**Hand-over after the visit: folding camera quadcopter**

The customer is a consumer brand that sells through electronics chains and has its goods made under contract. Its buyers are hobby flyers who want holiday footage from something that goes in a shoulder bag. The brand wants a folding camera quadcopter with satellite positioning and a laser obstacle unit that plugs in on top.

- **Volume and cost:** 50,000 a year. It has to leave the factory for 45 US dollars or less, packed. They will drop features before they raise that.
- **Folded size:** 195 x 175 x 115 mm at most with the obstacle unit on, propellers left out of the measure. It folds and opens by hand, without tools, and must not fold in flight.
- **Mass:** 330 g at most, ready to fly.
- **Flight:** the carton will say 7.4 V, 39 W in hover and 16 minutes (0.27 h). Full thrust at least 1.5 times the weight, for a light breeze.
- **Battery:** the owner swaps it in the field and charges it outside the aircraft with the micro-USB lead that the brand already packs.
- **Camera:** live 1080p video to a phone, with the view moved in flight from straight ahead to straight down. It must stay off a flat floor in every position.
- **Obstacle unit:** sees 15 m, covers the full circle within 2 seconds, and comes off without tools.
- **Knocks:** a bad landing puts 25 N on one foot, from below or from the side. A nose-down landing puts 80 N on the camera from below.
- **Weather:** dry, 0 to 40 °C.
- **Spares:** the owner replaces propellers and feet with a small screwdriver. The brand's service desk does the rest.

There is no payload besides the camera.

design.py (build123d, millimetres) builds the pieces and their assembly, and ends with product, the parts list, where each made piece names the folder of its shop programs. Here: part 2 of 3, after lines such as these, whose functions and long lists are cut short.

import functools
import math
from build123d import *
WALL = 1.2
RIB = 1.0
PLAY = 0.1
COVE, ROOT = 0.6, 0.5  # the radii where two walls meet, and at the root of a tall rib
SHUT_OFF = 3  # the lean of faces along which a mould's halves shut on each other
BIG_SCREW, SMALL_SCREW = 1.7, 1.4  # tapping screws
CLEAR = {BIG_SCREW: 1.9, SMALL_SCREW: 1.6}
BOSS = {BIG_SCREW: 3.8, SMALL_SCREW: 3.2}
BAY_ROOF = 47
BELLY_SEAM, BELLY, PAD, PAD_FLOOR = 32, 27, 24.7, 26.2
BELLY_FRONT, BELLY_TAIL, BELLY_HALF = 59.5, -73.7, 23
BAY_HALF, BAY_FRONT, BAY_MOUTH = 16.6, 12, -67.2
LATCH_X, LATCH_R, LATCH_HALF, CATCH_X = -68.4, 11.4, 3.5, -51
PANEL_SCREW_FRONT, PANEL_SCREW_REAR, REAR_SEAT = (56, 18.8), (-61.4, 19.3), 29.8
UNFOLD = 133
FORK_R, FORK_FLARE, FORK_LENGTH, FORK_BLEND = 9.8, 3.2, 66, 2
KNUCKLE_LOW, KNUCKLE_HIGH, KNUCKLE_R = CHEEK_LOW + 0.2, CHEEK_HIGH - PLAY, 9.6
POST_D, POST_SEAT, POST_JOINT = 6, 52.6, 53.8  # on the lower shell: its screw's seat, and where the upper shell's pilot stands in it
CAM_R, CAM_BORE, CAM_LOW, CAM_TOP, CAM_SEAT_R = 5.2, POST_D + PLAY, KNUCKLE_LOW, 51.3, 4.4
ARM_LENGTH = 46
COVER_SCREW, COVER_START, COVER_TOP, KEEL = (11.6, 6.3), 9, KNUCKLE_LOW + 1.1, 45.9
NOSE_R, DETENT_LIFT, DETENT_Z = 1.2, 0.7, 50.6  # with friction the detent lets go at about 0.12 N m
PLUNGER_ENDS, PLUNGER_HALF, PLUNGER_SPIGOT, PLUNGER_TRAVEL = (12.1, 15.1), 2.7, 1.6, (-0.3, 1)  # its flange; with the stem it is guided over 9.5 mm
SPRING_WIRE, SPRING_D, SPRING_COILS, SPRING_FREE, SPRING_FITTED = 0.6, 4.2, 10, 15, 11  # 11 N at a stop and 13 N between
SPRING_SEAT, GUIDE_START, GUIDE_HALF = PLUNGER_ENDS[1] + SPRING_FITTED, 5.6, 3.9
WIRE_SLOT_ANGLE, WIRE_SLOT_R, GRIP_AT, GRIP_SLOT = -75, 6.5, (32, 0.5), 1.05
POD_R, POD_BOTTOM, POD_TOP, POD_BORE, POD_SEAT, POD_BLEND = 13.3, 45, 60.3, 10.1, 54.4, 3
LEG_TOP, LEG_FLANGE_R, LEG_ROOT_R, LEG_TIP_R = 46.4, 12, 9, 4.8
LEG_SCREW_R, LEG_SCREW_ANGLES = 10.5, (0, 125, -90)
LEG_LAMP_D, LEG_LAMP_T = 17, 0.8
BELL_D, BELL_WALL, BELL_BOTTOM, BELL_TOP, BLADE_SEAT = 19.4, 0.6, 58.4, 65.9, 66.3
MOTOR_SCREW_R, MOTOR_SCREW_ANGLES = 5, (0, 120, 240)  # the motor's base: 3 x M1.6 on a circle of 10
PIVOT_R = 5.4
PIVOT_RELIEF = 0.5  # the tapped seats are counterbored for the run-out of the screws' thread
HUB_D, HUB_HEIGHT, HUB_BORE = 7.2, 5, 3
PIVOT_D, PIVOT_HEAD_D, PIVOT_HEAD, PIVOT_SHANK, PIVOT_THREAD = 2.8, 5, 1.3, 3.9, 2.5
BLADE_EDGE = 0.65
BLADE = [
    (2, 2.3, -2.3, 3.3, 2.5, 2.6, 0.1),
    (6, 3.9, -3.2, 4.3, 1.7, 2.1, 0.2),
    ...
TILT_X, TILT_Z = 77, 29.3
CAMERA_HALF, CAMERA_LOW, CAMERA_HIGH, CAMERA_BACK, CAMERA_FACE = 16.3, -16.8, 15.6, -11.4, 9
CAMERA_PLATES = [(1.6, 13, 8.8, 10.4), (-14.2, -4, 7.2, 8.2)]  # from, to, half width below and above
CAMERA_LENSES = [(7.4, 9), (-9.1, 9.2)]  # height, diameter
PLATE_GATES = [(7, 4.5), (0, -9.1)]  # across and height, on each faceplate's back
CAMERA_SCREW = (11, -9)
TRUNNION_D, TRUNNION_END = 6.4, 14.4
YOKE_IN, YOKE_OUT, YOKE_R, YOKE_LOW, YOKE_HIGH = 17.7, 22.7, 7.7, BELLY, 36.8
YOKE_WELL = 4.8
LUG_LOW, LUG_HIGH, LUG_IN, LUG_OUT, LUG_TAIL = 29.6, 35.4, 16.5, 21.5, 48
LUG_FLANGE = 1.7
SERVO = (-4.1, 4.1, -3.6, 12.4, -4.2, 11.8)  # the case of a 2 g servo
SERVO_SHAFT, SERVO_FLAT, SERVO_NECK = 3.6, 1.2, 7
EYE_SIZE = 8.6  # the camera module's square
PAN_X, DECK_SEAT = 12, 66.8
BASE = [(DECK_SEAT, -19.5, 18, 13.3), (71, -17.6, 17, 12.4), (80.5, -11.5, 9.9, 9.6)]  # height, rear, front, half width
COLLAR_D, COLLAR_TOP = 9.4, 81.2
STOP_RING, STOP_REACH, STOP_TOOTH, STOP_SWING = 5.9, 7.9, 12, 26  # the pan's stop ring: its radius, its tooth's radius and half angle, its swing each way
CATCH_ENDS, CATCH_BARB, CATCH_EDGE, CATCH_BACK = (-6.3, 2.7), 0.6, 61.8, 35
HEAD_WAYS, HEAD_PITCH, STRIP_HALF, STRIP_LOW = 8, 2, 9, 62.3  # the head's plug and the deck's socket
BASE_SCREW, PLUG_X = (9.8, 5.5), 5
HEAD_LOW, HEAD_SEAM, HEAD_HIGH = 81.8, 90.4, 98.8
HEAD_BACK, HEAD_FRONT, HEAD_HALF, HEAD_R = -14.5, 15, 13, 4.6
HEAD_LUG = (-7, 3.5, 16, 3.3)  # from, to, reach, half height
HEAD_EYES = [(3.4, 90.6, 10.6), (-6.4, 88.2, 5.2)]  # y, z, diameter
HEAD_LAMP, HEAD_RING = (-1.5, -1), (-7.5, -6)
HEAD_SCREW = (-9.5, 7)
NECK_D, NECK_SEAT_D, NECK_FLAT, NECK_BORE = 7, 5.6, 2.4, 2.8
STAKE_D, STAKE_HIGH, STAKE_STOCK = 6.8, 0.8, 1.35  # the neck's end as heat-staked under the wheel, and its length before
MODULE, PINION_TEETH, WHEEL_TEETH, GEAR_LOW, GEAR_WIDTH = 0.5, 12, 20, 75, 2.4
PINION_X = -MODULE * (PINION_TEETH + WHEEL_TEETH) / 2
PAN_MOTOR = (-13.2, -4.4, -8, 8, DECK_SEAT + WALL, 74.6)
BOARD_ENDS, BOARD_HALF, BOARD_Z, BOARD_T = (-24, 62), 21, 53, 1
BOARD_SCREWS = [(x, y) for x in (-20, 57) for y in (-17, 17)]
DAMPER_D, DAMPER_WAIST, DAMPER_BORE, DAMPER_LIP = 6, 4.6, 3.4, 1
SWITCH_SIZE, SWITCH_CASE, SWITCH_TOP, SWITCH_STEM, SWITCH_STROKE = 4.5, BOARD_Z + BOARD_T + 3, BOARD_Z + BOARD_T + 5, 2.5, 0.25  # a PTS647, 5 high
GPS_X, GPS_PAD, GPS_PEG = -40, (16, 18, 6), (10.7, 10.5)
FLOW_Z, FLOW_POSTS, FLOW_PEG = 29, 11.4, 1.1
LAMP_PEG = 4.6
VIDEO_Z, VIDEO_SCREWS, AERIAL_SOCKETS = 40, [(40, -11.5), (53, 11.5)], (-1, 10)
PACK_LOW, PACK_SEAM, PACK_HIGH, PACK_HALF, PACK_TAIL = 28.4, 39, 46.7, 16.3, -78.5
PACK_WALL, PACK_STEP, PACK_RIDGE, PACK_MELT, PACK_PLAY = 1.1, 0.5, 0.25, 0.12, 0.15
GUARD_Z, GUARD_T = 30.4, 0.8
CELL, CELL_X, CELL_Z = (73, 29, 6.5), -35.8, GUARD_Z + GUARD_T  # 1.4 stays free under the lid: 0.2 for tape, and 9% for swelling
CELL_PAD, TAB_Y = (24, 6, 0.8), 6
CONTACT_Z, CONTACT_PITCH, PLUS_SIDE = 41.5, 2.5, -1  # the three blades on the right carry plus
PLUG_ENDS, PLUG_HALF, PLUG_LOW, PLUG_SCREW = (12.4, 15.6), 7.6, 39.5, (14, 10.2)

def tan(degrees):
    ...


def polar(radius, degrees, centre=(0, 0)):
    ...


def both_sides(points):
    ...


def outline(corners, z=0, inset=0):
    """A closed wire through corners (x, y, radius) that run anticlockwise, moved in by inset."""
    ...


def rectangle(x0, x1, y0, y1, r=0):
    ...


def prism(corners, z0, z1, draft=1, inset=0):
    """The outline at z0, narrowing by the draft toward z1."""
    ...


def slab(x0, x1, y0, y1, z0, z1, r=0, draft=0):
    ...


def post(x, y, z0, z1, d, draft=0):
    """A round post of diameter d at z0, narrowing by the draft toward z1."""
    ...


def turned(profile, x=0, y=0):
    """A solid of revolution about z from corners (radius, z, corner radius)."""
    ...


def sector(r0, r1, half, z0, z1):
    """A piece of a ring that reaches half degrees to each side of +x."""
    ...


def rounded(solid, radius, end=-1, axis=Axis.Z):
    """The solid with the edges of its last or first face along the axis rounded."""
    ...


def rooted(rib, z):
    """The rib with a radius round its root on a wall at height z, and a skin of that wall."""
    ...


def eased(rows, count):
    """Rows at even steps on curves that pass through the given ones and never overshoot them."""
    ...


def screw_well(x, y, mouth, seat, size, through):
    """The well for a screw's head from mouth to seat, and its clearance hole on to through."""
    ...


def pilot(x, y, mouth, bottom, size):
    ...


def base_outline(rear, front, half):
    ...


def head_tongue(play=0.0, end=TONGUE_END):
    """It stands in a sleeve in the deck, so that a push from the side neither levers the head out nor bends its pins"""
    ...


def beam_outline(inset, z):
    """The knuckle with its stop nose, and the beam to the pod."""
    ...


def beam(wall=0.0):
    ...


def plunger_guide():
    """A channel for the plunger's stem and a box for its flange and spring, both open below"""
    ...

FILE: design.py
def outer_arm(hand):
    pod = (ARM_LENGTH, 0)
    handed = lambda solid: solid if hand > 0 else solid.mirror(Plane.XZ)
    ceiling, under_seat = KNUCKLE_HIGH - WALL, POD_SEAT - WALL
    with BuildPart() as room:
        add(handed(beam(WALL)))
        add(rounded(post(*pod, POD_BOTTOM - 1, under_seat, 2 * LEG_FLANGE_R + 0.3, 1), COVE))
        add(rooted(post(0, 0, CAM_TOP + 0.2, KNUCKLE_HIGH, POST_D + 2.6), ceiling), mode=Mode.SUBTRACT)  # hub
        add(handed(plunger_guide()), mode=Mode.SUBTRACT)
        x, y = COVER_SCREW
        add([handed(post(x, y, KNUCKLE_LOW + 2.2, KNUCKLE_HIGH, BOSS[SMALL_SCREW], -0.7)), handed(slab(x - 1.3, x + 1.3, y, 10, KNUCKLE_LOW + 2.2, KNUCKLE_HIGH, draft=-0.7))], mode=Mode.SUBTRACT)
        for angle in LEG_SCREW_ANGLES:
            add(Pos(*pod) * Rot(0, 0, angle) * prism([(LEG_SCREW_R - 1.6, -1.6, 1.55), (POD_R, -1.6), (POD_R, 1.6), (LEG_SCREW_R - 1.6, 1.6, 1.55)], LEG_TOP, POD_SEAT, -0.7), mode=Mode.SUBTRACT)
        # The lamp board is glued to two posts and two T-shaped ribs, and stays when the leg comes off
        add([post(*polar(7.4, angle, pod), LEG_TOP + LEG_LAMP_T, POD_SEAT, 1.4, -1) for angle in (155, 205)], mode=Mode.SUBTRACT)
        for angle in (60, 315):
            add([Pos(*pod) * Rot(0, 0, angle) * slab(x0, x1, -half, half, LEG_TOP + LEG_LAMP_T, POD_SEAT, draft=-0.7) for x0, x1, half in ((6.9, 6.9 + RIB, 3), (3.4, 7.2, RIB / 2))], mode=Mode.SUBTRACT)
    with BuildPart() as arm:
        add(handed(beam()))
        fillet(arm.faces().sort_by(Axis.Z)[-1].edges().filter_by(lambda edge: edge.length > 30 and edge.geom_type == GeomType.LINE), 0.9)
        add(turned([(0, POD_BOTTOM), (POD_R - 0.3, POD_BOTTOM), (POD_R, KNUCKLE_LOW), (POD_R - 0.15, 54.5, 14), (POD_BORE + 0.9, POD_TOP, 0.5), (0, POD_TOP)], *pod))
        fillet(arm.edges().filter_by(GeomType.BSPLINE).filter_by_position(Axis.X, ARM_LENGTH - POD_R - 1, ARM_LENGTH), POD_BLEND)
        add(room.part, mode=Mode.SUBTRACT)
        add(rounded(post(*pod, POD_SEAT, POD_TOP + 1, 2 * POD_BORE - 0.2, -1), COVE, 0), mode=Mode.SUBTRACT)
        with BuildSketch(Plane.XY.offset(CAM_TOP)):
            SlotArc(Edge.make_circle(WIRE_SLOT_R, start_angle=hand * WIRE_SLOT_ANGLE - 22, end_angle=hand * WIRE_SLOT_ANGLE + 22), 2.8)
            with Locations(pod):
                Circle(2.2)
                with Locations(*[polar(MOTOR_SCREW_R, angle) for angle in MOTOR_SCREW_ANGLES]):
                    Circle(0.9)
                with Locations((-8.1, 0)):
                    SlotOverall(4.2, 2.6, rotation=90)  # for the motor's leads
        extrude(amount=4, taper=-0.5, mode=Mode.SUBTRACT)
        add([post(0, 0, CAM_TOP, KNUCKLE_HIGH + 1, POST_D + 1.5 * PLAY, 0.5), post(0, 0, CAM_TOP, CAM_TOP + 0.6, POST_D + 0.9, 35)], mode=Mode.SUBTRACT)  # the bore tapers as the post does, and has a lead-in
        add([pilot(*polar(LEG_SCREW_R, angle, pod), LEG_TOP, LEG_TOP + 4.2, SMALL_SCREW) for angle in LEG_SCREW_ANGLES], mode=Mode.SUBTRACT)
        add(handed(pilot(*COVER_SCREW, KNUCKLE_LOW + 2.2, ceiling, SMALL_SCREW)), mode=Mode.SUBTRACT)
    return arm.part


def make_outer_arm_a():
    return outer_arm(1)


def make_outer_arm_b():
    return outer_arm(-1)


def keel(wall=0.0):
    """The ridge under the arm cover. Its slanted end meets the fixed arm when folded."""
    facing = 90 - (180 - UNFOLD) + FORK_FLARE
    start = lambda y: (FORK_R - 0.05 - y * math.sin(math.radians(facing))) / math.cos(math.radians(facing))
    corners = [(start(-5), -5), (36, -4.4), (36, 5.4), (14.5, 5.6), (13.2, 3.9), (start(3.9), 3.9)] if not wall else [(start(-5) + 1.6, -3.8), (31.5, -3.3), (31.5, 4.2), (15.5, 4.3), (14.2, 2.9), (start(2.9) + 2, 2.9)]
    return prism(corners, KNUCKLE_LOW + wall + 0.1 * bool(wall), KEEL + wall, 8)


def make_arm_cover_a():
    pod, top, (x, y) = (ARM_LENGTH, 0), COVER_TOP, COVER_SCREW
    with BuildPart() as cover:
        add([slab(COVER_START, ARM_LENGTH, -12, 12, KNUCKLE_LOW, top), slab(GUIDE_START, COVER_START, -GUIDE_HALF, GUIDE_HALF, KNUCKLE_LOW, top)])
        add([keel(), post(*pod, top, POD_BOTTOM, 2 * POD_R - 0.6), post(x, y, top, KNUCKLE_LOW + 2.2, 4.6)])
        add(Solid.extrude(Face(beam_outline(WALL + PLAY, 44)), (0, 0, 6)), mode=Mode.INTERSECT)
        add([post(*pod, 44, LEG_TOP + 0.05, 2 * LEG_FLANGE_R + 0.2), post(*pod, 44, 50, 2 * LEG_SCREW_R), keel(1.1)], mode=Mode.SUBTRACT)
        add(slab(14, SPRING_SEAT, -WALL / 2, WALL / 2, KEEL + 1, top))  # it carries the spring
        add([*screw_well(x, y, 45, KNUCKLE_LOW + 1.2, SMALL_SCREW, 50), slab(x - 1.2, x + 1.2, y, 12, KNUCKLE_LOW + 1.2, 45, draft=-0.7)], mode=Mode.SUBTRACT)
    return cover.part


def make_arm_cover_b():
    return make_arm_cover_a().mirror(Plane.XZ)


def make_detent_plunger():
    (x0, x1), r = PLUNGER_ENDS, SPRING_D / 2
    low, high = DETENT_Z - r + PLAY, CAM_TOP - PLAY
    with BuildPart() as plunger:
        add(slab(x0, x1, -PLUNGER_HALF, PLUNGER_HALF, DETENT_Z - r, DETENT_Z + r))
        nose = CAM_R - DETENT_LIFT + NOSE_R
        add(along_x(slab(-NOSE_R, NOSE_R, low, high, nose, x0, draft=-0.6)))
        add(post(nose, 0, low, high, 2 * NOSE_R))
        add(along_x(post(0, DETENT_Z, x1, x1 + PLUNGER_SPIGOT, SPRING_D - 2 * SPRING_WIRE - 0.2, 6)))
    return plunger.part


def make_detent_spring():
    """A coil spring with closed ends"""
    with BuildPart() as spring:
        with BuildSketch():
            Circle(SPRING_D / 2)
            Circle(SPRING_D / 2 - SPRING_WIRE, mode=Mode.SUBTRACT)
        extrude(amount=SPRING_FITTED)
    return spring.part


def make_leg():
    under = LEG_TOP - WALL
    with BuildPart() as leg:
        add(turned([(0, 0), (LEG_TIP_R - 0.2, 0, 3.4), (LEG_ROOT_R - 0.5, 36, 80), (LEG_ROOT_R, under), (LEG_FLANGE_R, under), (LEG_FLANGE_R, LEG_TOP), (LEG_ROOT_R - 1.05, LEG_TOP),
                    (LEG_ROOT_R - 1.65, 36, 79), (LEG_TIP_R - 1.25, 1.15, 2.3), (0, 1.15)]))
        with BuildSketch(Plane.XY.offset(-1)):
            with PolarLocations(1.9, 5):
                Circle(0.5)
        extrude(amount=3, mode=Mode.SUBTRACT)
        with Locations(*[(*polar(LEG_SCREW_R, angle), LEG_TOP) for angle in LEG_SCREW_ANGLES]):
            Hole(CLEAR[SMALL_SCREW] / 2, 1.3)
    return leg.part


def make_leg_lamp_board():
    with BuildPart() as board:
        with BuildSketch():
            Circle(LEG_LAMP_D / 2)
        extrude(amount=LEG_LAMP_T)
    return board.part


# ======== Rotors
def blade_line(row, t):
    """A point of a blade section's mean line, from the trailing edge (0) to the leading edge (1)."""
    r, lead, trail, lead_z, trail_z, _, camber = row
    return Vector(r, trail + (lead - trail) * t, trail_z + (lead_z - trail_z) * t + camber * 4 * t * (1 - t))


def make_blade_a():
    """Turns anticlockwise, seen from above."""
    sections = []
    for row in eased(BLADE, 20):
        swell = (row[5] - BLADE_EDGE) / 2
        upper, lower = ([blade_line(row, t) + Vector(0, 0, side * (BLADE_EDGE / 2 + swell * share)) for t, share in ((0, 0), (0.25, 0.65), (0.6, 1), (0.85, 0.75), (1, 0))] for side in (1, -1))
        steps = [0, 0.25, 0.6, 0.85, 1]
        sections.append(Wire([Edge.make_spline(upper, parameters=steps), Edge.make_line(upper[-1], lower[-1]), Edge.make_spline(lower, parameters=steps), Edge.make_line(lower[0], upper[0])]))
    with BuildPart() as blade:
        add(Solid.make_loft(sections))
        add(turned([(0, 0), (HUB_D / 2 - 0.05, 0), (HUB_D / 2, 2.9), (HUB_D / 2 - 0.05, HUB_HEIGHT, 0.4), (0, HUB_HEIGHT)]))
        add([post(0, 0, -1, 6, HUB_BORE, -0.2), post(0, 0, PIVOT_SHANK - 2 * PLAY, 6, PIVOT_HEAD_D + 0.2)], mode=Mode.SUBTRACT)
    return blade.part


def make_blade_b():
    return make_blade_a().mirror(Plane.XZ)


def cross(reach, half):
    quarter = [(reach, -half), (reach, half), (half, half)]
    return [(x * c - y * s, x * s + y * c) for c, s in ((1, 0), (0, 1), (-1, 0), (0, -1)) for x, y in quarter]


PIVOT_PROFILE = [(0, -PIVOT_THREAD), (1, -PIVOT_THREAD), (1, 0), (PIVOT_D / 2, 0), (PIVOT_D / 2, PIVOT_SHANK), (PIVOT_HEAD_D / 2, PIVOT_SHANK),
                 (PIVOT_HEAD_D / 2, PIVOT_SHANK + PIVOT_HEAD - 0.3), (PIVOT_HEAD_D / 2 - 0.3, PIVOT_SHANK + PIVOT_HEAD), (0, PIVOT_SHANK + PIVOT_HEAD)]
PIVOT_RECESS, PIVOT_RECESS_DEPTH = cross(1.2, 0.3), 0.9


def make_blade_screw():
    """A shoulder screw, M2."""
    top = PIVOT_SHANK + PIVOT_HEAD
    with BuildPart() as screw:
        add(turned(PIVOT_PROFILE))
        add(prism(PIVOT_RECESS, top - PIVOT_RECESS_DEPTH, top, 0), mode=Mode.SUBTRACT)
    return screw.part


def make_motor_stator():
    """Base, bearing tube with two 2 x 5 bearings, and nine wound poles."""
    with BuildPart() as stator:
        add(turned([(1.6, POD_SEAT), (7, POD_SEAT), (7, POD_SEAT + 2.2), (3.2, POD_SEAT + 2.2), (3.2, 63.6), (1.02, 63.6), (1.02, 61.6), (2, 61.6), (2, 58), (1.02, 58), (1.02, 56), (1.6, 56)]))
        with Locations((0, 0, 60.7)), PolarLocations(0, 9):
            with Locations((5.2, 0)):
                Box(4.4, 1.9, 5.2)
            with Locations((7.3, 0)):
                Box(0.8, 3.8, 3)
        with Locations(*[(*polar(MOTOR_SCREW_R, angle), POD_SEAT + 1) for angle in MOTOR_SCREW_ANGLES]):
            Cylinder(0.8, 3, mode=Mode.SUBTRACT)
    return stator.part


def make_motor_bell():
    """The bell's bright cap with four vents and two tapped blade seats, and the shaft with its clip."""
    r, under = BELL_D / 2 - BELL_WALL, BLADE_SEAT - PIVOT_THREAD - 0.1
    with BuildPart() as bell:
        add(turned([(0, 55.2), (1.4, 55.2), (1.4, 55.9), (1, 55.9), (1, under), (r, under), (r, BELL_TOP), (1.3, BELL_TOP), (1.3, BELL_TOP + 2.4, 0.4), (0, BELL_TOP + 2.4)]))
        with BuildSketch(Plane.XY.offset(BELL_TOP)):
            for angle in (60, 120):
                with PolarLocations(7, 2, angle):
                    SlotOverall(3, 1.1)
        extrude(amount=under - BELL_TOP, mode=Mode.SUBTRACT)
        with Locations((0, 0, BELL_TOP)), PolarLocations(PIVOT_R, 2):
            Cylinder(HUB_D / 2, 2 * (BLADE_SEAT - BELL_TOP))
            Cylinder(1, 5, mode=Mode.SUBTRACT)
        add([post(side * PIVOT_R, 0, BLADE_SEAT - PIVOT_RELIEF, BLADE_SEAT, 2.1) for side in (-1, 1)], mode=Mode.SUBTRACT)
    return bell.part


def make_motor_ring():
    """The bell's steel ring with twelve magnets."""
    r = BELL_D / 2
    with BuildPart() as ring:
        add(turned([(r - BELL_WALL, BELL_BOTTOM), (r, BELL_BOTTOM), (r, BELL_TOP, 0.4), (r - BELL_WALL, BELL_TOP)]))
        with Locations((0, 0, 61)), PolarLocations(8.65, 12):
            Box(1.1, 3.4, 4)
    return ring.part


# ======== Camera; its origin lies on the tilt axis
def across(corners, x, inset=0.0):
    """An outline of corners (y, z) that stands across x."""
    return Plane.YZ * outline(corners, x, inset)


def along_x(solid):
    """A solid drawn on z, laid so that its (x, y, z) are the piece's (y, z, x)."""
    return Plane.YZ * solid


def along_y(solid):
    """A solid drawn on z, laid so that its (x, y, z) are the piece's (x, z, -y)."""
    return Plane.XZ * solid


CAMERA_SECTION = rectangle(-CAMERA_HALF, CAMERA_HALF, CAMERA_LOW, CAMERA_HIGH, 5)
CAMERA_MOUTH = [(-8.8, -15.4, 2), (8.8, -15.4, 2), (12.2, 14, 2.4), (-12.2, 14, 2.4)]


def camera_front_body(wall=0.0):
    nose = [(-10.4, CAMERA_LOW + 0.5, 3.4), (10.4, CAMERA_LOW + 0.5, 3.4), (13.7, CAMERA_HIGH - 0.5, 3.6), (-13.7, CAMERA_HIGH - 0.5, 3.6)]
    if wall:
        return Solid.make_loft([across(CAMERA_SECTION, -1, wall), across(CAMERA_SECTION, CAMERA_FACE - wall, wall + 0.2)], ruled=True)
    return Solid.make_loft([across(CAMERA_SECTION, 0), across(CAMERA_SECTION, 8, 0.2), across(nose, 16)], ruled=True)


def camera_back_body(wall=0.0):
    tail = rectangle(0.6 - CAMERA_HALF, CAMERA_HALF - 0.6, CAMERA_LOW + 2.4, CAMERA_HIGH - 0.8, 7.6)  # its lower edge swings past the front panel
    start = across(CAMERA_SECTION, 1.0 * bool(wall), wall)
    return rounded(Solid.make_loft([start, across(tail, CAMERA_BACK + wall, wall)], ruled=True), 6.4 - wall, 0, Axis.X)


def trunnion_bore():
    return along_y(post(0, 0, -20, 20, TRUNNION_D + 2 * PLAY))


def plate_outline(low, high, below, above):
    return [(-below, low, 1.2), (below, low, 1.2), (above, high, 1.2), (-above, high, 1.2)]


def camera_pockets(grow=0.0):
    """They core out the nose beside and between the two recesses"""
    start = CAMERA_FACE - WALL - 0.5
    side = Solid.make_loft([across([(10.1, -6), (14.5, -6), (14.5, 8), (11.7, 8)], start, -grow), across([(10.3, -5.8), (12.4, -5.8), (13.1, 7.8), (12, 7.8)], 11.4 + grow, -grow)], ruled=True)
    return [side, side.mirror(Plane.XZ), along_x(prism(rectangle(-12, 12, -2.6, 0.2), start, 11.4 + grow, 1.5, -grow))]


def make_camera_front():
    (height, _), half = CAMERA_LENSES[0], EYE_SIZE / 2 + PLAY
    with BuildPart() as room:
        add([camera_front_body(WALL), *camera_pockets()])
        add([along_x(post(y, z, 0, 12, BOSS[SMALL_SCREW], -1)) for y, z in ((side * CAMERA_SCREW[0], CAMERA_SCREW[1]) for side in (-1, 1))], mode=Mode.SUBTRACT)
        add([along_x(slab(side * half, side * (half + RIB), height - 3, height + 3, 5.4, 12)) for side in (-1, 1)], mode=Mode.SUBTRACT)  # ribs for the module
        # The servo's cradle: ribs ahead of its case, fingers over and under it, and two webs that centre its neck on the trunnion's bore
        _, ahead, _, end, low, high = SERVO
        for y in (2, 8):
            add([along_x(slab(y, y + WALL, z0, z1, x, 12, draft=-0.7)) for z0, z1, x in ((low - 1.3, 2, ahead), (low - 1.3, low - 0.08, 0.5), (high + 0.08, CAMERA_HIGH, 0.5))], mode=Mode.SUBTRACT)
        add([along_x(slab(end + 0.08, CAMERA_HALF, side * (SERVO_NECK / 2 + 0.03), side * (SERVO_NECK / 2 + 1.1), 0, 12, draft=-0.6)) for side in (-1, 1)], mode=Mode.SUBTRACT)
    with BuildPart() as front:
        add(camera_front_body())
        with BuildSketch(Plane.XZ):
            Polygon((11.9, -18), (18, -18), (18, 17), (13.1, 17), (15.7, 1.2), (15.2, -3.5), align=None)
        extrude(amount=20, both=True, mode=Mode.SUBTRACT)
        add(room.part, mode=Mode.SUBTRACT)
        add([along_x(prism(plate_outline(*plate), CAMERA_FACE, 17, -5, -PLAY)) for plate in CAMERA_PLATES], mode=Mode.SUBTRACT)
        add([along_x(post(y, z, CAMERA_FACE - WALL / 2, CAMERA_FACE + 0.1, 2, -10)) for y, z in PLATE_GATES], mode=Mode.SUBTRACT)  # room for the faceplates' gates
        add(along_x(prism(CAMERA_MOUTH, 13.9, 17, -7, 0.7)), mode=Mode.SUBTRACT)
        add([trunnion_bore(), along_x(post(0, height, CAMERA_FACE - 2, CAMERA_FACE + 1, 7.2)), along_x(post(0, -1.5, 12.4, 17, 1))], mode=Mode.SUBTRACT)
        add([along_x(pilot(side * CAMERA_SCREW[0], CAMERA_SCREW[1], 0, 9.5, SMALL_SCREW)) for side in (-1, 1)], mode=Mode.SUBTRACT)
    return front.part


def camera_vents():
    """Six slots that wrap round the back's lower edge."""
    return [along_x(slab(y - 0.6, y + 0.6, CAMERA_LOW - 1, -7.6, -6.8, -13, 0.5, -1)) for _, y in both_sides([(0, 2.2 + 2.6 * k) for k in range(3)])]


def make_camera_back():
    screws = [(side * CAMERA_SCREW[0], CAMERA_SCREW[1]) for side in (-1, 1)]
    with BuildPart() as room:
        add(camera_back_body(WALL))
        add([along_x(post(y, z, 0, -13, 5, -1)) for y, z in screws], mode=Mode.SUBTRACT)
        behind, _, end, *_ = SERVO  # ribs that shut the servo in its cradle
        add([along_x(slab(y0, y1, 2, 8, x, -13, draft=-0.6)) for y0, y1, x in ((8, 9.2, behind - 0.05), (end - 1.2, end + 1.2, behind - 0.05), (end - 1.2, end - PLAY, -1))], mode=Mode.SUBTRACT)
    with BuildPart() as back:
        add(camera_back_body())
        add(room.part, mode=Mode.SUBTRACT)
        add([along_x(hole) for y, z in screws for hole in screw_well(y, z, -13, -WALL, SMALL_SCREW, 1)], mode=Mode.SUBTRACT)
        add(camera_vents(), mode=Mode.SUBTRACT)
        add([trunnion_bore(), along_x(slab(-6, 6, -4.9, -1.5, -8, -13, 1))], mode=Mode.SUBTRACT)  # slot for the leads, which passes the servo's JST SH plug
    return back.part


def camera_plate(number):
    height, d = CAMERA_LENSES[number]
    with BuildPart() as plate:
        add(prism(plate_outline(*CAMERA_PLATES[number]), 0, 1, 0))
        add(turned([(d / 2 - 0.9, 0.9), (d / 2, 0.9), (d / 2 - 0.1, 1.3), (d / 2 - 0.8, 1.3)], 0, height))
        if number:
            add(turned([(0, 0.9), (d / 2 - 1.3, 0.9), (d / 2 - 1.3, 1.05), (1.4, 1.5, 4), (0, 1.5)], 0, height))
        else:
            add(post(0, height, -1, 2, 7), mode=Mode.SUBTRACT)
    return plate.part


def make_upper_faceplate():
    return camera_plate(0)


def make_lower_faceplate():
    return camera_plate(1)


def servo_shaft(play, y0, y1):
    """The servo's output, with its flat."""
    return along_y(post(0, 0, -y0, -y1, SERVO_SHAFT + 2 * play) - slab(-3, 3, SERVO_FLAT + play, 4, -30, 30))


def yoke_outline():
    root, low, high = BELLY_FRONT + 0.25 - TILT_X, YOKE_LOW - TILT_Z, YOKE_HIGH - TILT_Z
    return [(root, low), (0, low), (0, high), (root + 0.6, high, 3.5)]


def yoke_well():
    return post(YOKE_WELL, (YOKE_IN + YOKE_OUT) / 2 + 0.1, 3.4, 30, 2.6, -1)


def yoke_hole():
    """For the panel screw that clamps the lug."""
    return post(PANEL_SCREW_FRONT[0] - TILT_X, PANEL_SCREW_FRONT[1], LUG_LOW - TILT_Z, 30, CLEAR[SMALL_SCREW])


def lug_pockets(grow=0.0):
    """They core the lug out to a channel, ahead of its screw and behind it"""
    x, low, high = PANEL_SCREW_FRONT[0], LUG_LOW + LUG_FLANGE - TILT_Z, LUG_HIGH - LUG_FLANGE - TILT_Z
    return [along_y(slab(x0 - TILT_X - grow, x1 - TILT_X + grow, low - grow, high + grow, 1 - LUG_IN, WALL - LUG_OUT - grow, 0.5, 1)) for x0, x1 in ((LUG_TAIL + 2, x - 2.2), (x + 2.2, BELLY_FRONT + 3.4))]

def yoke(driven):
    """A left camera arm."""
    side = yoke_outline()
    lug = (LUG_TAIL - TILT_X, side[0][0] + 4.5, LUG_LOW - TILT_Z, LUG_HIGH - TILT_Z)
    with BuildPart() as arm:
        add([along_y(prism(side, -YOKE_IN, -YOKE_OUT, 1)), along_y(post(0, 0, -YOKE_IN, -YOKE_OUT - 0.3, 2 * YOKE_R + 0.2, 1))])
        add(along_y(post(0, 0, -YOKE_IN, -CAMERA_HALF - 0.2, 2 * YOKE_R - 0.6, 1)))
        add([along_y(prism(side, -YOKE_IN + 0.01, -YOKE_OUT + WALL, 1, WALL + 0.2) - post(0, 0, -YOKE_IN + 1, -30, 2 * YOKE_R - 0.3, -1)), along_y(post(0, 0, -CAMERA_HALF, -YOKE_OUT + 0.9, 2 * YOKE_R - 2.8, 1))], mode=Mode.SUBTRACT)
        add([along_y(slab(*lug, -YOKE_IN, -end, draft=0.6)) for end in (LUG_IN, LUG_OUT)])
        add(along_y(turned([(0, -YOKE_OUT + 0.5), (TRUNNION_D / 2 + 0.1, -YOKE_OUT + 0.5), (TRUNNION_D / 2 - 0.02, -TRUNNION_END - 0.3), (TRUNNION_D / 2 - 0.3, -TRUNNION_END), (0, -TRUNNION_END)])))
        add(along_y(slab(YOKE_WELL - 2.2, YOKE_R, 1.8, YOKE_R, -YOKE_IN, -YOKE_OUT + 0.5, draft=-1) & post(0, 0, 0, -30, 2 * YOKE_R - 1)))
        add([yoke_well(), *lug_pockets()], mode=Mode.SUBTRACT)
        seam = BELLY_SEAM - TILT_Z  # the belly's seam runs on along the arm as a groove
        add(along_y(slab(side[0][0] - 1, -YOKE_R - 0.6, seam - 0.2, seam + 0.2, 0.2 - YOKE_OUT, -30)), mode=Mode.SUBTRACT)
        add(along_y(post(0, 0, -TRUNNION_END + 1, -YOKE_OUT + 1, 2.4 if driven else 4, 1)), mode=Mode.SUBTRACT)
        if driven:
            add(servo_shaft(0.02, TRUNNION_END - 1, TRUNNION_END + 2.9), mode=Mode.SUBTRACT)
        add(yoke_hole(), mode=Mode.SUBTRACT)
    return arm.part


def make_left_camera_arm():
    return yoke(True)


def make_right_camera_arm():
    return yoke(False).mirror(Plane.XZ)


def make_tilt_servo():
    with BuildPart() as servo:
        add(slab(*SERVO, 0.6))
        add(along_y(post(0, 0, -SERVO[3] + 2, -SERVO[3] - 1, SERVO_NECK)))
        add(along_y(post(0, 0, -SERVO[3] + 3, -SERVO[3] - 2, SERVO_SHAFT + 0.1)), mode=Mode.SUBTRACT)
    return servo.part


def make_tilt_servo_output():
    with BuildPart() as output:
        add([along_y(post(0, 0, -SERVO[3] + 2.9, -SERVO[3] - 1.2, SERVO_SHAFT)), servo_shaft(0, SERVO[3], TRUNNION_END + 2.8)])
    return output.part


def make_camera_module():
    """z along its view, from the back of the housing's face."""
    with BuildPart() as module:
        add([slab(-EYE_SIZE / 2, EYE_SIZE / 2, -EYE_SIZE / 2, EYE_SIZE / 2, -3.4, 0), turned([(0, 0), (3.4, 0), (3.4, 2.2), (2.6, 2.2), (2.4, 1.8), (1, 2.1, 3), (0, 2.1)])])
    return module.part


# ======== Obstacle head; its origin lies on the pan axis
def head_base_body(wall=0.0):
    rows = [(z - wall * (k == 2) - bool(wall) * (k == 0), rear, front, half) for k, (z, rear, front, half) in enumerate(BASE)]
    return Solid.make_loft([outline(base_outline(*row), z, wall * (1.1, 1.15, 0.85)[k]) for k, (z, *row) in enumerate(rows)], ruled=True)


def catch_reach(side, inner, end):
    """The room of a catch below the base's rim, from inner beside its face outward; it narrows toward its end."""
    half = BASE[0][3]
    return slab(*CATCH_ENDS, side * (half + inner), side * (half + 3), DECK_SEAT + 0.1, end, draft=SHUT_OFF)


def catch(side):
    """A detent: it goes in on a ramp of 30 degrees with 10 N for the pair, and a pull of about 30 N at the base's grips draws it out over its back"""
    half = BASE[0][3]
    tip, end = CATCH_EDGE - (CATCH_BARB - PLAY) * tan(CATCH_BACK), CATCH_EDGE - 2.2
    profile = [(half - 1.1, end), (half - 0.35, end), (half + CATCH_BARB, tip - 0.2), (half + CATCH_BARB, tip), (half, CATCH_EDGE + PLAY * tan(CATCH_BACK)), (half - 0.06, DECK_SEAT + 0.1), (half - 1.2, DECK_SEAT + 0.1)]
    tab = along_x(prism(profile, *CATCH_ENDS, 0)) & catch_reach(1, -3, end - 1)
    return tab if side > 0 else tab.mirror(Plane.XZ)


def catch_slits():
    return [slab(x - 0.05, x + 1.05, side * 10.4, side * (BASE[0][3] + 1), DECK_SEAT - 4, BASE[1][0], draft=0.6) for x in (CATCH_ENDS[0] - 1, CATCH_ENDS[1]) for side in (-1, 1)]


def make_head_base():
    _, (knee, _, _, waist), (top, _, _, crown) = BASE
    with BuildPart() as room:
        add(head_base_body(WALL))
        add([post(x, y, DECK_SEAT + 2.5, top, BOSS[SMALL_SCREW], -1) for x, y in both_sides([BASE_SCREW])], mode=Mode.SUBTRACT)
    with BuildPart() as base:
        add(rounded(head_base_body(), 1))
        add(post(0, 0, top - 0.5, COLLAR_TOP, COLLAR_D, 2))
        add(room.part, mode=Mode.SUBTRACT)
        add([catch(side) for side in (-1, 1)])
        tongue = head_tongue()
        add(tongue.chamfer(0.3, None, tongue.faces().sort_by(Axis.Z)[0].edges()))
        add(sector(STOP_RING, STOP_REACH + PLAY, STOP_TOOTH + STOP_SWING, top - 2, top + 1), mode=Mode.SUBTRACT)  # slot for the stop ring's tooth
        for k in range(5):  # grips
            z = knee + 0.9 + 1.5 * k
            y = waist + (crown - waist) * (z - knee) / (top - knee)
            add([slab(CATCH_ENDS[0] + 1, CATCH_ENDS[1] - 1.2, side * (y - 0.6), side * (y - 0.02), z, z + 0.9) for side in (-1, 1)])
        add(catch_slits(), mode=Mode.SUBTRACT)
        add([post(0, 0, top - 3, COLLAR_TOP + 1, NECK_D + 2 * PLAY), *(pilot(x, y, DECK_SEAT + 2.5, DECK_SEAT + 6.6, SMALL_SCREW) for x, y in both_sides([BASE_SCREW]))], mode=Mode.SUBTRACT)
    return base.part


def make_stop_ring():
    """A lug under the head meets its tooth at 156 degrees and takes it along to the end of its slot at 182: a full turn, and the leads can't be wound up"""
    seat, top = BASE[2][0], HEAD_LOW - 2.5 * PLAY
    with BuildPart() as ring:
        add(turned(rectangle(COLLAR_D / 2 + PLAY, STOP_RING, seat, top)))
        add([sector(STOP_RING - 0.5, STOP_REACH, STOP_TOOTH, seat, top), sector(STOP_RING + PLAY, STOP_REACH, STOP_TOOTH, seat - WALL + PLAY, seat)])
    return ring.part


def plug_pocket(grow=0.0):
    """The head's plug goes in from below, and bears on a ledge at each end"""
    return slab(PLUG_X - 1.3 - grow, PLUG_X + 1.3 + grow, -STRIP_HALF - 0.05 - grow, STRIP_HALF + 0.05 + grow, DECK_SEAT, DECK_SEAT + 2 + grow)


def make_head_floor():
    """Closes the base and holds the pan motor and the plug"""
    x0, x1, y0, y1, seat, _ = PAN_MOTOR
    with BuildPart() as floor:
        add(prism(base_outline(*BASE[0][1:]), DECK_SEAT, seat, 0, 2.2))
        add([post(x, y, seat - 0.1, DECK_SEAT + 2.5, 5, 1) for x, y in both_sides([BASE_SCREW])])
        add([slab(x0 - 1.1, x1 + 1.1, y0 - 1.1, y1 + 1.1, seat - 0.1, seat + 2, 1), plug_pocket(1.1)])
        add(slab(x0 - 0.05, x1 + 0.05, y0 - 0.05, y1 + 0.05, seat, seat + 3), mode=Mode.SUBTRACT)
        add([hole for x, y in both_sides([BASE_SCREW]) for hole in screw_well(x, y, DECK_SEAT - 1, DECK_SEAT + 1.4, SMALL_SCREW, 72)], mode=Mode.SUBTRACT)
        add([plug_pocket(), slab(PLUG_X - 1.3, PLUG_X + 1.3, 1.3 - STRIP_HALF, STRIP_HALF - 1.3, 60, 72)], mode=Mode.SUBTRACT)
    return floor.part


def head_body(side, wall=0.0):
    """Half of the head, with its side lugs; with a wall, the room inside."""
    start, end = HEAD_SEAM - side * bool(wall), (HEAD_HIGH - wall if side > 0 else HEAD_LOW + wall)
    box = prism([(HEAD_BACK, -HEAD_HALF), (HEAD_FRONT, -HEAD_HALF), (HEAD_FRONT, HEAD_HALF), (HEAD_BACK, HEAD_HALF)], start, end, 1.5, wall)
    far = box.faces().sort_by(Axis.Z)[-1 if side > 0 else 0]
    box = box.fillet(HEAD_R - wall, far.edges().filter_by(Axis.X))
    box = box.fillet(2.4 - wall, [edge for edge in box.faces().sort_by(Axis.X)[0].edges() if abs(edge.center().Z - start) > 0.1])
    if not wall:
        box = box.fillet(0.8, [edge for edge in box.faces().sort_by(Axis.X)[-1].edges() if abs(edge.center().Z - start) > 0.1])
    x0, x1, reach, half = HEAD_LUG
    lug = prism([(x0 - 1, -12), (x0 + 0.6, -reach, 1), (x1 - 0.6, -reach, 1), (x1 + 1, -12), (x1 + 1, 12), (x1 - 0.6, reach, 1), (x0 + 0.6, reach, 1), (x0 - 1, 12)], start, HEAD_SEAM + side * (half - wall), 6, wall)
    return box.fuse(lug)


def head_face(play=0.0):
    """The face plate's outline, across (y, z)."""
    return rectangle(1.3 - HEAD_HALF - play, HEAD_HALF - 1.3 + play, HEAD_LOW + 1.3 - play, HEAD_HIGH - 1.3 + play, HEAD_R - 1.2 + play)


def head_openings():
    """The opening for the face plate, and the sockets in the lugs."""
    x = sum(HEAD_LUG[:2]) / 2
    return [along_x(prism(head_face(), HEAD_FRONT - 3, HEAD_FRONT + 1, 0)), *(along_y(post(x, HEAD_SEAM, side * 14, side * 17, 3.4)) for side in (-1, 1))]


def make_head_top():
    with BuildPart() as room:
        add(head_body(1, WALL))
        add([post(x, y, HEAD_SEAM, HEAD_HIGH, BOSS[SMALL_SCREW], -1) for x, y in both_sides([HEAD_SCREW])], mode=Mode.SUBTRACT)
    with BuildPart() as top:
        add(head_body(1))
        add(post(*HEAD_RING, HEAD_HIGH - 0.6, HEAD_HIGH + 1.6, 5.2, 2))
        add(turned([(0, HEAD_HIGH - 0.5), (2.7, HEAD_HIGH - 0.5), (2.6, HEAD_HIGH + 3.2, 2.4), (0, HEAD_HIGH + 3.2)], *HEAD_LAMP))
        add([room.part, *head_openings()], mode=Mode.SUBTRACT)
        add([post(*HEAD_RING, HEAD_HIGH, HEAD_HIGH + 2, 3.2), turned([(0, HEAD_HIGH - 2), (1.6, HEAD_HIGH - 2), (1.5, HEAD_HIGH + 2, 1.3), (0, HEAD_HIGH + 2)], *HEAD_LAMP)], mode=Mode.SUBTRACT)
        add([slab(x, x + 1.2, side * 8.4, side * 11.4, 95, 100, 0.5) for x in (-4.6, -1.6, 1.4) for side in (-1, 1)], mode=Mode.SUBTRACT)
        add([pilot(x, y, HEAD_SEAM, HEAD_SEAM + 5, SMALL_SCREW) for x, y in both_sides([HEAD_SCREW])], mode=Mode.SUBTRACT)
    return top.part


def neck_seat(play, z0, z1, draft=0):
    """The neck's end with its flat, on which the pan wheel sits."""
    return post(0, 0, z0, z1, NECK_SEAT_D + 2 * play, draft) - slab(NECK_FLAT + play, 5, -5, 5, 60, 100)


WHEEL_TOP = BASE[2][0] - WALL - PLAY


def head_bottom(staked):
    end = GEAR_LOW - (STAKE_HIGH if staked else STAKE_STOCK)
    with BuildPart() as room:
        add(head_body(-1, WALL))
        add([post(x, y, HEAD_SEAM, HEAD_LOW, 5, -1) for x, y in both_sides([HEAD_SCREW])], mode=Mode.SUBTRACT)
        add([slab(x, x + RIB, -6, 6, 85, HEAD_LOW, draft=-1) for x in (4, 8)], mode=Mode.SUBTRACT)  # rests for the ranging module
    with BuildPart() as bottom:
        add(head_body(-1))
        add([room.part, *head_openings()], mode=Mode.SUBTRACT)
        add([post(0, 0, HEAD_LOW + 0.5, WHEEL_TOP, NECK_D, 0.6), neck_seat(0, WHEEL_TOP + 0.1, end, 0.6)])
        add(post(0, 0, HEAD_LOW + 0.5, COLLAR_TOP + 2 * PLAY, COLLAR_D, 2))  # it bears on the base's collar, and keeps the head clear of the gate beside it
        add(Rot(0, 0, 180) * sector(STOP_RING + 0.2, STOP_REACH, STOP_TOOTH, BASE[2][0] + 0.2, HEAD_LOW + 0.3))  # the lug that meets the stop ring
        if staked:
            add(turned([(0, end), (STAKE_D / 2, end, 0.4), (STAKE_D / 2, GEAR_LOW), (0, GEAR_LOW)]))
        add(post(0, 0, GEAR_LOW - STAKE_STOCK - 0.1, 84, NECK_BORE, -0.6), mode=Mode.SUBTRACT)
        add([hole for x, y in both_sides([HEAD_SCREW]) for hole in screw_well(x, y, HEAD_LOW - 1, HEAD_SEAM - WALL, SMALL_SCREW, 92)], mode=Mode.SUBTRACT)
    return bottom.part


def make_head_bottom():
    return head_bottom(True)


def make_head_face():
    """x across, y up, z forward."""
    with BuildPart() as face:
        add(prism(head_face(-0.05), 0, 1.1, 0))
        for y, z, d in HEAD_EYES:
            add(turned([(d / 2 - 0.5, 1), (d / 2 + 0.4, 1), (d / 2 + 0.3, 1.35), (d / 2 - 0.5, 1.35)], y, z))
            add(post(y, z, -1, 2, d - 0.9), mode=Mode.SUBTRACT)
    return face.part


def make_ranging_module():
    with BuildPart() as module:
        add(slab(2.5, 10, -10, 10, 85, 96))
        add([along_x(turned([(0, 9), (d / 2 - 0.55, 9), (d / 2 - 0.55, HEAD_FRONT - 0.5), (d / 4, HEAD_FRONT, d / 2), (0, HEAD_FRONT)], y, z)) for y, z, d in HEAD_EYES])
    return module.part


def gear_outline(teeth, turn=0.0):
    """Involute teeth of 20 degrees, with backlash."""
    pitch = MODULE * teeth / 2
    base, tip, root = pitch * math.cos(math.radians(20)), pitch + MODULE, pitch - 1.25 * MODULE
    involute = lambda r: math.degrees(math.tan(math.acos(base / r)) - math.acos(base / r))
    half = lambda r: 90 / teeth - math.degrees(0.04 / pitch) + involute(pitch) - involute(max(r, base))
    edges, radii = [], (root, base, (base + tip) / 2, tip)
    for k in range(teeth):
        middle = turn + 360 * k / teeth
        up, down = ([polar(r, middle + side * half(r)) for r in radii] for side in (-1, 1))
        following = polar(root, middle + 360 / teeth - half(root))
        edges += [Edge.make_line(*up[:2]), Edge.make_three_point_arc(*up[1:]), Edge.make_line(up[3], down[3]), Edge.make_three_point_arc(*down[:0:-1]), Edge.make_line(down[1], down[0]), Edge.make_line(down[0], following)]
    return Face(Wire(edges))


def make_pan_wheel():
    """It turns the neck by a flat"""
    with BuildPart() as wheel:
        extrude(Pos(0, 0, GEAR_LOW) * gear_outline(WHEEL_TEETH), GEAR_WIDTH, dir=(0, 0, 1))
        add(post(0, 0, GEAR_LOW + 1, WHEEL_TOP, 8.4))
        add(neck_seat(0, GEAR_LOW - 1, WHEEL_TOP + 1), mode=Mode.SUBTRACT)
    return wheel.part


def pan_shaft(play, z0, z1):
    return post(0, 0, z0, z1, 2 + 2 * play) - slab(0.6 + play, 3, -3, 3, 60, 100)


def make_pan_pinion():
    """Its hub ends just under the base's ceiling, so that it can't leave the shaft"""
    with BuildPart() as pinion:
        extrude(Pos(0, 0, GEAR_LOW) * gear_outline(PINION_TEETH, 180 / PINION_TEETH), GEAR_WIDTH, dir=(0, 0, 1))
        add(post(0, 0, GEAR_LOW + 1, WHEEL_TOP - 0.2, 4))
        add(pan_shaft(-0.02, GEAR_LOW - 1, WHEEL_TOP), mode=Mode.SUBTRACT)
    return pinion.part


def make_pan_motor():
    with BuildPart() as motor:
        add(slab(*PAN_MOTOR, 0.8))
        add(post(PINION_X, 0, PAN_MOTOR[5] - 4, PAN_MOTOR[5] + 1, 2.1), mode=Mode.SUBTRACT)
    return motor.part


def make_pan_motor_output():
    with BuildPart() as output:
        add([post(0, 0, PAN_MOTOR[5] - 3.9, GEAR_LOW, 2), pan_shaft(0, GEAR_LOW, GEAR_LOW + GEAR_WIDTH)])
    return output.part


# ======== Battery
TAIL_R, TAIL_X, TAIL_RIBS = 24, -54.3, 15  # the tail's arc, its centre, and the grip ribs on it
PACK_PLAN = [(BAY_FRONT, -PACK_HALF, 1.6), (BAY_FRONT, PACK_HALF, 1.6), (BELLY_TAIL, PACK_HALF, 2.5), (PACK_TAIL - 1.6, 0, TAIL_R), (BELLY_TAIL, -PACK_HALF, 2.5)]
SOCKET = (5.4, BAY_FRONT - PACK_WALL - 0.1, -8, 8, PACK_SEAM, CONTACT_Z + 2.5)
CHARGE_X, CHARGE_SIZE = 6.8, (8, -13, 14)  # the protection board: its width, and its ends across the pack
BULKHEAD = CHARGE_X - CHARGE_SIZE[0] / 2 - PLAY


def pack_tray(wall=0.0):
    """The battery's lower half, whose tail lies flush with the belly; with a wall, the room inside."""
    tray = prism(PACK_PLAN, PACK_SEAM + bool(wall), BELLY + wall, 1, wall)
    step = BAY_MOUTH - PLAY - wall
    tray = (rounded(tray, 2.2 - wall, 0) - slab(step, 20, -20, 20, 20, PACK_LOW + wall)).solid()
    return tray.fillet(COVE, tray.edges().filter_by_position(Axis.Z, PACK_LOW + wall - 0.01, PACK_LOW + wall + 0.01).filter_by_position(Axis.X, step + 1, 20)) if wall else tray


def latch_window():
    arch_ = post(LATCH_X, 0, BELLY + PACK_WALL, 31, 2 * LATCH_R + 2) & slab(LATCH_X - 0.1, 0, -20, 20, 20, 40)
    return arch_.fuse(slab(-60, CATCH_X + 3.6, -4.6, 4.6, BELLY + PACK_WALL, 31))


def pack_rim(outer, inner, z0, z1, draft=0):
    """A band round the seam, between two depths in the wall."""
    return prism(PACK_PLAN, z0, z1, draft, outer) - prism(PACK_PLAN, z0, z1, -draft, inner)


def battery_tray(welded):
    under, floor, board = BELLY + WALL + PLAY, PACK_LOW + PACK_WALL, PACK_SEAM - BOARD_T
    back, step = CELL_X - CELL[0] / 2, PACK_SEAM + PACK_STEP - (0 if welded else PACK_MELT)
    tongue = lambda z0, z1: post(LATCH_X, 0, z0, z1, 2 * (LATCH_R - 2 * PLAY))
    rib = lambda x0, x1, y0, y1, top: slab(x0, x1, y0, y1, floor - 0.1 if x0 > BAY_MOUTH else BELLY + 1, top, draft=0.6)
    latch = [(-60, under), (CATCH_X + PLAY, under), (CATCH_X + PLAY, under - 0.9), (CATCH_X + 0.8, under - 0.9), (CATCH_X + 2.9, under + 0.2), (CATCH_X + 2.9, under + 0.75, 0.3), (CATCH_X + PLAY, under + 1), (-60, under + 1)]
    with BuildPart() as tray:
        add(pack_tray())
        add([pack_tray(PACK_WALL), latch_window()], mode=Mode.SUBTRACT)
        add(tongue(BELLY, BELLY + PACK_WALL) & slab(LATCH_X - 2, 0, -20, 20, 20, 40))
        add([along_y(prism(latch, -LATCH_HALF, LATCH_HALF, 0)), tongue(BELLY + 1, under + 0.1) & slab(-60, 0, -LATCH_HALF, LATCH_HALF, 20, 40)])
        add([slab(x, x + 1, -4.3, 4.3, BELLY + 0.1, BELLY - 0.3, 0.4) for x in (-60.5 - 2 * k for k in range(5))])
        add(prism([(-70.4, -3.4), (-70.4, 3.4), (-73.6, 0)], BELLY + 0.1, BELLY - 0.3, 0))
        add([Pos(TAIL_X, 0) * Rot(0, 0, 2.9 * (k - TAIL_RIBS // 2)) * slab(-TAIL_R - 0.25, 0.8 - TAIL_R, -0.35, 0.35, PACK_SEAM, PACK_LOW, draft=0.6) for k in range(TAIL_RIBS)])
        # Rests for the cell guard, close round the latch's window, and stops for the cells
        add([rib(x, BULKHEAD - 2.5, side * y, side * (y + RIB), GUARD_Z) for x, y in ((-56, 4.8), (-66, 12.8)) for side in (-1, 1)])
        add([rib(CATCH_X + 3.8, CATCH_X + 3.8 + RIB, -5, 5, GUARD_Z), rooted(rib(back + 0.3, back + 0.3 + RIB, -11, 11, GUARD_Z), BELLY + PACK_WALL)])
        add([rib(x, x + 1.2, side * (CELL[1] / 2 + PLAY), side * 15.5, PACK_SEAM) for x in (-60, -35, -10) for side in (-1, 1)])
        add([rib(PACK_TAIL + 1.8, back - CELL_PAD[2], y - 0.65, y + 0.65, PACK_SEAM) for y in (-5, 5)])
        # The protection board's pocket: a bulkhead with gaps for the tabs, three ribs under the board and a stop at each end
        pocket = [rib(BULKHEAD - WALL, BULKHEAD + PLAY, y0, y1, PACK_SEAM) for y0, y1 in ((-15.5, -TAB_Y - 3), (3 - TAB_Y, TAB_Y - 3), (TAB_Y + 3, 15.5))]
        pocket += [rib(BULKHEAD - 0.5, BAY_FRONT - 0.6, y - 0.65, y + 0.65, board) for y in (-11, 0, 11.5)]
        add([rooted(wall, floor) & pack_tray() for wall in pocket])
        add([rib(CHARGE_X - 0.7, CHARGE_X + 0.7, end, math.copysign(15.7, end), PACK_SEAM) for end in CHARGE_SIZE[1:]])
        # A step locates the lid; the ridge on it is the energy director, which the weld melts flat
        rim = pack_rim(PACK_WALL / 2 + 0.03, PACK_WALL, PACK_SEAM, step)
        if not welded:
            rim += pack_rim(PACK_WALL / 2 + 0.08, PACK_WALL - 0.05, step, step + PACK_RIDGE, 38)
        add(rim.cut(*pack_ports()))
    return tray.part


def make_battery_tray():
    return battery_tray(True)


def pack_lid(wall=0.0):
    return rounded(prism(PACK_PLAN, PACK_SEAM - bool(wall), PACK_HIGH - wall, 1, wall), max(1.2 - wall, COVE))


def pack_ports():
    """The openings for the aircraft's contacts and for the charging plug."""
    return [slab(BAY_FRONT - 2, BAY_FRONT + 1, -7.4, 7.4, PACK_SEAM - 1, CONTACT_Z + 1.8, draft=2), slab(CHARGE_X - 4, CHARGE_X + 4, 14, 18, PACK_SEAM - 1, PACK_SEAM + 2.8, draft=2)]


def make_battery_lid():
    (x0, _, _, _, _, top), ceiling = SOCKET, PACK_HIGH - PACK_WALL + 0.1
    rib = lambda x0, x1, y0, y1, low: slab(x0, x1, y0, y1, ceiling, low, draft=0.6)
    with BuildPart() as lid:
        add(pack_lid())
        add([pack_lid(PACK_WALL), prism(PACK_PLAN, PACK_SEAM - 1, PACK_SEAM + PACK_STEP, 0, PACK_WALL / 2 - 0.02), *pack_ports()], mode=Mode.SUBTRACT)
        # Ribs back the power socket, and keep it and the charging socket down
        add([rooted(wall, PACK_HIGH - PACK_WALL) & pack_lid(PACK_WALL / 4) for wall in (rib(BULKHEAD - WALL, BULKHEAD, -15.5, 15.5, CONTACT_Z + 1), rib(CHARGE_X - 0.6, CHARGE_X + 0.6, 10, 15.5, PACK_SEAM + 2.55))])
        add([rib(BULKHEAD - WALL, x0, side * 1.6, side * 2.8, PACK_SEAM + 0.5) for side in (-1, 1)])
        add([rib(x0 - 1, BAY_FRONT - 0.8, side * 1.6, side * 2.8, top + 0.05) for side in (-1, 1)])
    return lid.part


def make_cell_guard():
    """The cells' bed. It closes the latch's window, and stops the latch 0.3 past its release"""
    with BuildPart() as guard:
        with BuildSketch():
            RectangleRounded(*CELL[:2], 2)
        extrude(amount=GUARD_T)
    return guard.part


def make_cell():
    with BuildPart() as cell:
        add(Solid.make_box(*CELL).moved(Pos(-CELL[0] / 2, -CELL[1] / 2)))
        fillet(cell.edges().filter_by(Axis.X), 1)
    return cell.part


def make_cell_pad():
    """Cushions the cells' ends on the bulkhead and the tail's ribs"""
    with BuildPart() as pad:
        with BuildSketch():
            RectangleRounded(*CELL_PAD[:2], 1)
        extrude(amount=CELL_PAD[2])
    return pad.part


def make_protection_board():
    with BuildPart() as board:
        width, y0, y1 = CHARGE_SIZE
        add([slab(-width / 2, width / 2, y0, y1, -BOARD_T, 0), slab(-3.75, 3.75, 10, 15.8, 0, 2.5)])
        add([slab(-2.5, 2.5, side * 1.5, side * 9.5, -BOARD_T, -BOARD_T - 1.2) for side in (-1, 1)])
        add(slab(-3.45, 3.45, 11, 16, 0.3, 2.15), mode=Mode.SUBTRACT)  # micro USB B: 6.9 x 1.85
    return board.part


CONTACTS = [(k - 2.5) * CONTACT_PITCH for k in range(6)]


def contacts(play, x0, x1, taper=0):
    """Six blades of 0.8 x 2, from x0 to x1."""
    return [along_x(slab(y - 0.4 - play, y + 0.4 + play, CONTACT_Z - 1 - play, CONTACT_Z + 1 + play, x0, x1, draft=taper)) for y in CONTACTS]


def make_battery_socket():
    """Each slot has a lead-in of 0.5."""
    mouth = SOCKET[1]
    with BuildPart() as socket:
        add(slab(*SOCKET))
        add(contacts(0.05, SOCKET[0] + 0.8, BAY_FRONT) + contacts(0.55, mouth, mouth - 0.9, 30), mode=Mode.SUBTRACT)
    return socket.part


def make_battery_plug():
    """Screwed to the lower shell by its ears; supple leads join it to the floating main board."""
    tip, (x, y) = SOCKET[0] + 2, PLUG_SCREW
    with BuildPart() as plug:
        add([slab(*PLUG_ENDS, -PLUG_HALF, PLUG_HALF, PLUG_LOW, BAY_ROOF), slab(*PLUG_ENDS, -y - 2, y + 2, PLUG_LOW, PLUG_LOW + WALL, 1)])
        add(contacts(0, tip, PLUG_ENDS[0] + 1) + contacts(0, tip, tip - 0.8, 17))
        add([post(x, side * y, PLUG_LOW - 1, PLUG_LOW + WALL, CLEAR[SMALL_SCREW]) for side in (-1, 1)], mode=Mode.SUBTRACT)
    return plug.part


# ======== Boards and modules
def make_main_board():
    with BuildPart() as board:
        with BuildSketch():
            with Locations((sum(BOARD_ENDS) / 2, 0)):
                RectangleRounded(BOARD_ENDS[1] - BOARD_ENDS[0], 2 * BOARD_HALF, 2)
            with Locations(*BOARD_SCREWS):
                Circle(DAMPER_WAIST / 2, mode=Mode.SUBTRACT)
        extrude(amount=BOARD_T)
    return board.part


BELLY_LAMP = (6, 22.4, 0.8)


def make_belly_lamp_board():
    with BuildPart() as board:
        with BuildSketch():
            RectangleRounded(*BELLY_LAMP[:2], 1)
            with GridLocations(0, 2 * LAMP_PEG, 1, 2):
                Circle(0.65, mode=Mode.SUBTRACT)
        extrude(amount=BELLY_LAMP[2])
    return board.part


def make_damper():
    r, waist, bore, high = DAMPER_D / 2, DAMPER_WAIST / 2, DAMPER_BORE / 2, BOARD_T + DAMPER_LIP
    with BuildPart() as damper:
        add(turned([(bore, -DAMPER_LIP), (r - 0.1, -DAMPER_LIP, 0.3), (r, 0), (waist, 0), (waist, BOARD_T), (r, BOARD_T), (r - 0.1, high, 0.3), (bore, high)]))
    return damper.part


def make_power_switch():
    with BuildPart() as switch:
        add(slab(-SWITCH_SIZE / 2, SWITCH_SIZE / 2, -SWITCH_SIZE / 2, SWITCH_SIZE / 2, BOARD_Z + BOARD_T, SWITCH_CASE))
        add(post(0, 0, SWITCH_CASE - 1.2 - SWITCH_STROKE, SWITCH_CASE, SWITCH_STEM + 0.06), mode=Mode.SUBTRACT)
    return switch.part


def make_power_switch_stem():
    with BuildPart() as stem:
        add(post(0, 0, SWITCH_CASE - 1.2, SWITCH_TOP, SWITCH_STEM))
    return stem.part


HEAD_PINS = [(k - (HEAD_WAYS - 1) / 2) * HEAD_PITCH for k in range(HEAD_WAYS)]


def head_pins(play, z0, z1, taper=0):
    return [post(0, y, z0, z1, 0.6 + 2 * play, taper) for y in HEAD_PINS]


def make_head_socket():
    """It sits in the deck, and has a lead to the main board."""
    top = DECK_SEAT - PLAY
    with BuildPart() as socket:
        add(slab(-1.2, 1.2, -STRIP_HALF, STRIP_HALF, STRIP_LOW, top))
        add(head_pins(0.05, STRIP_LOW + 0.5, top) + head_pins(0.45, top, top - 0.6, 35), mode=Mode.SUBTRACT)
    return socket.part


def make_head_plug():
    with BuildPart() as plug:
        add([slab(-1.25, 1.25, -STRIP_HALF, STRIP_HALF, DECK_SEAT, DECK_SEAT + 2), *head_pins(0, STRIP_LOW + 0.9, DECK_SEAT + 3)])
    return plug.part


def make_satellite_pad():
    with BuildPart() as pad:
        with BuildSketch():
            RectangleRounded(*GPS_PAD[:2], 2)
        extrude(amount=GPS_PAD[2])
    return pad.part


def make_satellite_module():
    with BuildPart() as module:
        add([slab(-9, 9, -10, 10, 0, 2), slab(-12.5, 12.5, -12.5, 12.5, 2, 2.8, 1.5), slab(-9, 9, -9, 9, 2.8, 6.8, 2), post(1.2, 0, 6.8, 7.3, 2.4)])
        add([post(x, y, 1, 4, 2.3) for x, y in both_sides([GPS_PEG])], mode=Mode.SUBTRACT)
    return module.part


def make_video_board():
    """Its screen is on top; all its sockets are underneath, where a finger reaches them."""
    (x0, y0), (x1, y1) = VIDEO_SCREWS
    with BuildPart() as board:
        add([slab(x0 - 3, x1 + 3, y0 - 3, y1 + 3, 0, BOARD_T, 1.5), slab(x0 - 2, x1 + 2, -8.5, 8.5, BOARD_T, BOARD_T + 2)])
        add([slab(x1 - 2, x1 + 2, -7, 3, -1.6, 0), slab(x0 - 3, x0 + 1, -9, -4, -2.9, 0), *(post(x0 - 1, y, 0, -1.3, 2) for y in AERIAL_SOCKETS)])
        add([post(x, y, -1, 2, CLEAR[SMALL_SCREW]) for x, y in VIDEO_SCREWS], mode=Mode.SUBTRACT)
    return board.part


def make_flow_sensor():
    with BuildPart() as sensor:
        add([slab(-7.5, 7.5, -7.5, 7.5, 0, 0.8, 1), post(0, 0, 0, -2.4, 6), slab(-3, 3, -3, 3, 0.8, 1.8)])
        add([post(FLOW_POSTS / 2, side * FLOW_POSTS / 2, -1, 2, FLOW_PEG + PLAY) for side in (-1, 1)], mode=Mode.SUBTRACT)
    return sensor.part


def make_aerial():
    """A sleeve dipole on the end of its coaxial lead."""
    with BuildPart() as aerial:
        add(along_x(turned([(0, 0), (0.5, 0), (0.5, 12), (1.4, 12), (1.4, 24), (0, 24)])))
    return aerial.part


def pan_head_screw(d, length, head_d, head, point):
    with BuildPart() as screw:
        add(turned([(0, -length), (d / 2 - point * 0.5, -length), (d / 2, point - length), (d / 2, 0), (head_d / 2, 0), (head_d / 2, head, head * 0.55), (0, head)]))
        add(prism(cross(head_d * 0.28, head_d * 0.07), head, head * 0.35, 0), mode=Mode.SUBTRACT)
    return screw.part


def make_body_screw():
    return pan_head_screw(BIG_SCREW, 6, 3.2, 1.4, 1.36)


def make_board_screw():
    with BuildPart() as screw:
        add([make_body_screw(), post(0, 0, 0, 0.4, 5)])
    return screw.part


def make_panel_screw():
    return pan_head_screw(SMALL_SCREW, 10, 2.7, 1.15, 1.12)


def make_small_screw():
    return pan_head_screw(SMALL_SCREW, 4, 2.7, 1.15, 1.12)


def make_motor_screw():
    return pan_head_screw(1.6, 3, 3.2, 1.3, 0.3)


# ======== The aircraft, folded
UP = Rot(180, 0, 0)  # a screw that goes in from below
